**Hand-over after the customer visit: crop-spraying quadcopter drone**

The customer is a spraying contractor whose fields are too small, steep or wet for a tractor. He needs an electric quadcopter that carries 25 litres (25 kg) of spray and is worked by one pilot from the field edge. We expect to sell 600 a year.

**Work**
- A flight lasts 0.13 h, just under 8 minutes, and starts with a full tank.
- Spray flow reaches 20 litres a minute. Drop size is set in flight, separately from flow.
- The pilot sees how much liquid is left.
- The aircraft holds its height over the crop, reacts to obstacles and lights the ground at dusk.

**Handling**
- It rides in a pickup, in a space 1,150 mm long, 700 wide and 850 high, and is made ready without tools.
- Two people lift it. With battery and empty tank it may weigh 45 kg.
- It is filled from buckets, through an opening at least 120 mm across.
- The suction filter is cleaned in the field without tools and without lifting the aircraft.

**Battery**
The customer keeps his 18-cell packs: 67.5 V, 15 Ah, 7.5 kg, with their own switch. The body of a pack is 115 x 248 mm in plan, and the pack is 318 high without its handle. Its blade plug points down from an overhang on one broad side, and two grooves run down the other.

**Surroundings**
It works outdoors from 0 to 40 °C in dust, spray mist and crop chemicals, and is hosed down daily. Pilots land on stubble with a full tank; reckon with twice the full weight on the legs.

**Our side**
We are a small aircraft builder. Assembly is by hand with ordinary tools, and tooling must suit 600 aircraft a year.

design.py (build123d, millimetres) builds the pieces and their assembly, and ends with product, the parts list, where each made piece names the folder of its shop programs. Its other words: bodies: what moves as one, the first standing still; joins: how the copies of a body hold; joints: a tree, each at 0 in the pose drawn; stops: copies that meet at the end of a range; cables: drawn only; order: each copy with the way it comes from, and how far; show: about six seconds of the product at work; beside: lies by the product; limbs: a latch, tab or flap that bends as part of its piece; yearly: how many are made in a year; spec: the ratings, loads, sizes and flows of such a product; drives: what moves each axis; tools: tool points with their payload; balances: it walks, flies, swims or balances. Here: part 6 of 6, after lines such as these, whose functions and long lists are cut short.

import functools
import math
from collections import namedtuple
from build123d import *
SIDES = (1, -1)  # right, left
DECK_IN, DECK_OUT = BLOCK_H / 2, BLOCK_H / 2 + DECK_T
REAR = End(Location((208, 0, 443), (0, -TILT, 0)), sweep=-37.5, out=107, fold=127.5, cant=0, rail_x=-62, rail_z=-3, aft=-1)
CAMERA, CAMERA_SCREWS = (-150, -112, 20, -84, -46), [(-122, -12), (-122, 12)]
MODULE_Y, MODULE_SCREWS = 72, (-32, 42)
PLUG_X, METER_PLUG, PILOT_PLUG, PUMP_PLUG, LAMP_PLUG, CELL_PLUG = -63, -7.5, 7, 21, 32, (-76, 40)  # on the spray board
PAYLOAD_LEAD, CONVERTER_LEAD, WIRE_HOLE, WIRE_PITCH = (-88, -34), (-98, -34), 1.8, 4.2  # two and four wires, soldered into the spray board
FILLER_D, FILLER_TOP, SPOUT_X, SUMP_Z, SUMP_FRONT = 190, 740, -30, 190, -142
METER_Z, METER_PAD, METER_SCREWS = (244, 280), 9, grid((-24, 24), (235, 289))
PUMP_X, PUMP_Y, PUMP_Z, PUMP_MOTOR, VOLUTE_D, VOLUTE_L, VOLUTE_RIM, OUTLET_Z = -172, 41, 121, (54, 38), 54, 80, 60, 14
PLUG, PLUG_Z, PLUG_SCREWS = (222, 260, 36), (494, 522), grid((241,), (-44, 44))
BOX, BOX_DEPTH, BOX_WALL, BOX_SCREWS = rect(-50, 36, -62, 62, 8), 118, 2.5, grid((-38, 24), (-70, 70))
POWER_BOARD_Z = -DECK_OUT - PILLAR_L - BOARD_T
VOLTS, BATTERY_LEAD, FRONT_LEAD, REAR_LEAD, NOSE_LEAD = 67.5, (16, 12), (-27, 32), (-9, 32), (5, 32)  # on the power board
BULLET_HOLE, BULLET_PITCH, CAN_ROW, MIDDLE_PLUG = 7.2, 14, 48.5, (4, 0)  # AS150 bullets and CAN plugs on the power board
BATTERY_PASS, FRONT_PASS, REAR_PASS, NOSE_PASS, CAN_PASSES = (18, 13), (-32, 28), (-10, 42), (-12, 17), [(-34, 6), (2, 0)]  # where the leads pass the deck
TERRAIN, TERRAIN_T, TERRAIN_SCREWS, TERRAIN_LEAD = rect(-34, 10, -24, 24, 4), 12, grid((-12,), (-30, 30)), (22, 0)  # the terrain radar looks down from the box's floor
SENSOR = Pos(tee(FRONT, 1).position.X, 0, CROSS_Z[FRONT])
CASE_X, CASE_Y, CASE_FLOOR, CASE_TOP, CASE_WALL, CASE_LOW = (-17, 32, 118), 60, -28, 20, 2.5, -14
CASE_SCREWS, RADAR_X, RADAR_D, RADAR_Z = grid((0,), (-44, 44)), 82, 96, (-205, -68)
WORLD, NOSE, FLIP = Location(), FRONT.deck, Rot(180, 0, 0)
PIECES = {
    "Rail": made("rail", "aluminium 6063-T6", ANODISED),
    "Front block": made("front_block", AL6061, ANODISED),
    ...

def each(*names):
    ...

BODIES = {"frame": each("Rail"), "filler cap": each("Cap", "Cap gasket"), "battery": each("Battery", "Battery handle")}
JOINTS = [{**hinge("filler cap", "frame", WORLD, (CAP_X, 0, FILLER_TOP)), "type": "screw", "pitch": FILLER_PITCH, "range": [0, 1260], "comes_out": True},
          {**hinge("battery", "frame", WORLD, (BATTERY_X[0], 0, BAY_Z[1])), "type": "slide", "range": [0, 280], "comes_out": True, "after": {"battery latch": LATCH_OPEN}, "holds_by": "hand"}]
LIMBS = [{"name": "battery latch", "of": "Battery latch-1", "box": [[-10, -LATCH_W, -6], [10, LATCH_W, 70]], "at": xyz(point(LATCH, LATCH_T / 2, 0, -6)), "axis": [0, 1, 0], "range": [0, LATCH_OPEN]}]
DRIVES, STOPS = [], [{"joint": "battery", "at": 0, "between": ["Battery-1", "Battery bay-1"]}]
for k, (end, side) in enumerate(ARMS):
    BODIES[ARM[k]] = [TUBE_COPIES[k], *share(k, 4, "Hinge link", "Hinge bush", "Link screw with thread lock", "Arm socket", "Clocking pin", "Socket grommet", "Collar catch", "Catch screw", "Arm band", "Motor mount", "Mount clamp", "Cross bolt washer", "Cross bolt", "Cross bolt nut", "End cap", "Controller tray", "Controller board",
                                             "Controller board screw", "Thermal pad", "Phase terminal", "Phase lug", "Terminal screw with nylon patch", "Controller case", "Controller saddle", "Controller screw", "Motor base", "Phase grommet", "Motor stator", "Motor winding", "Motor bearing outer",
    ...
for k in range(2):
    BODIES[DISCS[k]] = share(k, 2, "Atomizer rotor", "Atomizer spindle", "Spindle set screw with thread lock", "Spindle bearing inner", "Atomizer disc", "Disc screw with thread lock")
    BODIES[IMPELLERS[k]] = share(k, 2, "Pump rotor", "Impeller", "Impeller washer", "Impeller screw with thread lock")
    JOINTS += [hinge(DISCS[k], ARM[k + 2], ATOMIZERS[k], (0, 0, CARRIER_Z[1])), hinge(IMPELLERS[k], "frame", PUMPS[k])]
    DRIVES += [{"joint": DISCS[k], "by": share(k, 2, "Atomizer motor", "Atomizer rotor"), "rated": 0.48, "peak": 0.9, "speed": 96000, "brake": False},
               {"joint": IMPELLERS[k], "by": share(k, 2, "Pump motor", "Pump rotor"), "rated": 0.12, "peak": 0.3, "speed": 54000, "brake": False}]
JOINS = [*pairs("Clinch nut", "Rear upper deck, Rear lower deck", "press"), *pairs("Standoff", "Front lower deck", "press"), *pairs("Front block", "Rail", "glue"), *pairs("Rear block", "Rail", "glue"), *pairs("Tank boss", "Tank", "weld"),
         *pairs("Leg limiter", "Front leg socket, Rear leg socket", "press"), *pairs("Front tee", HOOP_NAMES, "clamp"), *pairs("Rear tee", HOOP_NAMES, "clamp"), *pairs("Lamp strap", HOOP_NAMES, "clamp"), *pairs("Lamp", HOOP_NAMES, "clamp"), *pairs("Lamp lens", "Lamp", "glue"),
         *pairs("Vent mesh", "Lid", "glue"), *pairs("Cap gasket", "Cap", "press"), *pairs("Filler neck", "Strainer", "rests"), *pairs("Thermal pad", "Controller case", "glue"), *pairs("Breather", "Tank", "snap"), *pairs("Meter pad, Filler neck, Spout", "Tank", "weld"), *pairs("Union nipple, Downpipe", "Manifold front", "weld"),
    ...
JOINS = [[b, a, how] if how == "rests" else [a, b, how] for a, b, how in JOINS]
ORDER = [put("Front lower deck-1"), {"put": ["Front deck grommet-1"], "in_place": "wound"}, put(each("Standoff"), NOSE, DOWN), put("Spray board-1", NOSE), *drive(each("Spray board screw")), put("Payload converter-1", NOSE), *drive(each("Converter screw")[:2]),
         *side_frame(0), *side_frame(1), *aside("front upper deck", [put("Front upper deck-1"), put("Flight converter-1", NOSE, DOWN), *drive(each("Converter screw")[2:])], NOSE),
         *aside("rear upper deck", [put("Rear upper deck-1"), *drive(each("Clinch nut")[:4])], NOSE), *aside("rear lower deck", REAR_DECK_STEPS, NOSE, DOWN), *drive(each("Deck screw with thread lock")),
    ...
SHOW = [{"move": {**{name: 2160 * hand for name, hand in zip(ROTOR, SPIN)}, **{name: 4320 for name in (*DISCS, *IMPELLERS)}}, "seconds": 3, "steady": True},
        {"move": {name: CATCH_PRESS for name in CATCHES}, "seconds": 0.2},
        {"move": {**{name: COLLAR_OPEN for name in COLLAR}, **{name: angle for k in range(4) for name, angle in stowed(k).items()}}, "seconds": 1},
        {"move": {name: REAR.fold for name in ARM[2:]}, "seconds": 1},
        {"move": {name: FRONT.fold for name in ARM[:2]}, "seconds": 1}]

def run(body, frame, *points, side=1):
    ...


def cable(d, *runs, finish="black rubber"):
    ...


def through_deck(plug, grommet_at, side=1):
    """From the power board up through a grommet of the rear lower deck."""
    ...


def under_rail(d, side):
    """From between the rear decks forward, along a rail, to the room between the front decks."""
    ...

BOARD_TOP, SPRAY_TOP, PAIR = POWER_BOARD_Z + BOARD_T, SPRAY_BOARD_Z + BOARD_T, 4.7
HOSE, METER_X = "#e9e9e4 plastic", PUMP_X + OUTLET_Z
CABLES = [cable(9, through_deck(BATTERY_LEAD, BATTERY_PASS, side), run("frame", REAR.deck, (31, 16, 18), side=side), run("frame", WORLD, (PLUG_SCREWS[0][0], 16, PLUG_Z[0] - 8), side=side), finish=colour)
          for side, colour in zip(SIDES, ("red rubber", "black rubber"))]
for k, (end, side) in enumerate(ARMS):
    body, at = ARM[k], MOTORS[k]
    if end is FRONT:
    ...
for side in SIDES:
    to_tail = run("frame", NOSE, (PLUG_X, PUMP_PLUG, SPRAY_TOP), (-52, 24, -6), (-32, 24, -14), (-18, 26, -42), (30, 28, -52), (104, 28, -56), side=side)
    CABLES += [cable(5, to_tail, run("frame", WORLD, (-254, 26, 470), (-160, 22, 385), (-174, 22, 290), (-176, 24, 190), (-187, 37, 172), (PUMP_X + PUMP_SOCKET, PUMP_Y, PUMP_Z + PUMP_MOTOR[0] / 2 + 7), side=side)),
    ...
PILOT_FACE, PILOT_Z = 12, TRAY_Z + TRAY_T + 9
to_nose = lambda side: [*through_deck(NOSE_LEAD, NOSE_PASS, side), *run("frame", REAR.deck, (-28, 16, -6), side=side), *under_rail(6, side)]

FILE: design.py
CABLES += [cable(6, to_nose(1), run("frame", NOSE, (50, 44, 2), (24, 22, 1), (17, 8, DECK_IN - 12))),  # flight supply, to its converter
           cable(4, run("frame", NOSE, (17, -8, DECK_IN - 12), (8, -12, 6), (-14, -18, 18), (-18, -20, 38), (-6, -20, PILOT_Z), (PILOT_FACE, -20, PILOT_Z))),  # and on to the flight controller
           cable(4, through_deck((NOSE_LEAD[0], CAN_ROW), CAN_PASSES[0]), under_rail(4, 1), run("frame", NOSE, (40, 44, 12), (4, 32, 12), (-16, 24, 30), (-6, 22, PILOT_Z), (PILOT_FACE, 22, PILOT_Z))),  # CAN, power board to flight controller
           cable(4, through_deck(MIDDLE_PLUG, CAN_PASSES[1]), run("frame", REAR.deck, (10, 0, -8), (32, 0, 22)), run("frame", WORLD, (PLUG_SCREWS[0][0], 0, PLUG_Z[0]))),  # CAN, power board to battery socket
           cable(4, run("frame", REAR.deck, (*MIDDLE_PLUG, POWER_BOARD_Z), (18, 0, -134), (*TERRAIN_LEAD, -DECK_OUT - BOX_DEPTH + 4), (*TERRAIN_LEAD, -DECK_OUT - BOX_DEPTH - 1), (TERRAIN[1][0] - 0.4, 0, -DECK_OUT - BOX_DEPTH - 8))),  # terrain radar
           cable(6, to_nose(-1), run("frame", NOSE, (30, -50, -8), (-20, -52, -8), (-46, -44, 8), (-78, -34, 8), (*PAYLOAD_LEAD, SPRAY_TOP))),  # payload supply, to the spray board
           cable(6, run("frame", NOSE, (*CONVERTER_LEAD, SPRAY_TOP), (-90, -26, 10), (-56, -14, 16), (-8, -8, 6), (10, -8, -5))),  # 67.5 V to the payload converter, and its 12 V back
           cable(4, run("frame", NOSE, (PLUG_X, PILOT_PLUG, SPRAY_TOP), (-50, 8, 10), (-22, 8, 32), (-8, 8, PILOT_Z), (PILOT_FACE, 8, PILOT_Z))),  # CAN and the back-up 12 V, spray board to flight controller
           cable(3, run("frame", NOSE, (CAMERA[1], 0, -56), (-84, -4, -50), (-40, -6, -44), (-28, -8, -20), (-28, -12, 34), (-44, -44, 56), (-34, -MODULE_Y, 54), (-22, -MODULE_Y, DECK_OUT + 15))),
           cable(4, run("frame", NOSE, (PLUG_X, METER_PLUG, SPRAY_TOP), (-50, -4, -6), (-30, 0, -16), (-16, 0, -44), (30, 0, -52), (104, 0, -56)), run("frame", WORLD, (-254, 0, 470), (-160, 0, 385), (-159, 0, 320), (-160, 0, METER_Z[1] + 7))),
           cable(5, run("frame", NOSE, (PILOT_FACE, -8, PILOT_Z), (-10, -8, 52), (-16, 2, 20), (-12, 12, -40), (30, 12, -52), (100, 12, -60), (112, 10, -84)), run("frame", SENSOR, (RADAR_X + 14, 2, 40), (RADAR_X, 0, -8), (RADAR_X, 0, CASE_FLOOR)))]

product = {
    "name": "Agricultural spray quadcopter drone",
    "yearly": 600,
    "pieces": PIECES,
    "bodies": BODIES,
    "joins": JOINS,
    "joints": JOINTS,
    "limbs": LIMBS,
    "stops": STOPS,
    "drives": DRIVES,
    "tools": [{"on": "Tank-1", "at": [SPOUT_X, 0, SUMP_Z], "payload_kg": 25}],
    "balances": True,
    "cables": CABLES,
    "order": ORDER,
    "show": SHOW,
    "beside": each("Hand controller", "Controller screen", "Survey receiver"),
    # It draws 8 kW with a full tank and 4 kW with an empty one; the watts are the mean of a flight.
    "spec": {"grams": 34100, "volts": VOLTS, "watts": 6000, "run_hours": 0.13, "use": "aircraft, outdoor", "rpm": 2550,
             "flows": [{"of": "water", "bar": 1, "in": [SPOUT_X, 0, SUMP_Z], "out": [METER_X, side * PUMP_Y, PUMP_Z + VOLUTE_D / 2 + 16], "bore": 6} for side in SIDES]},
}
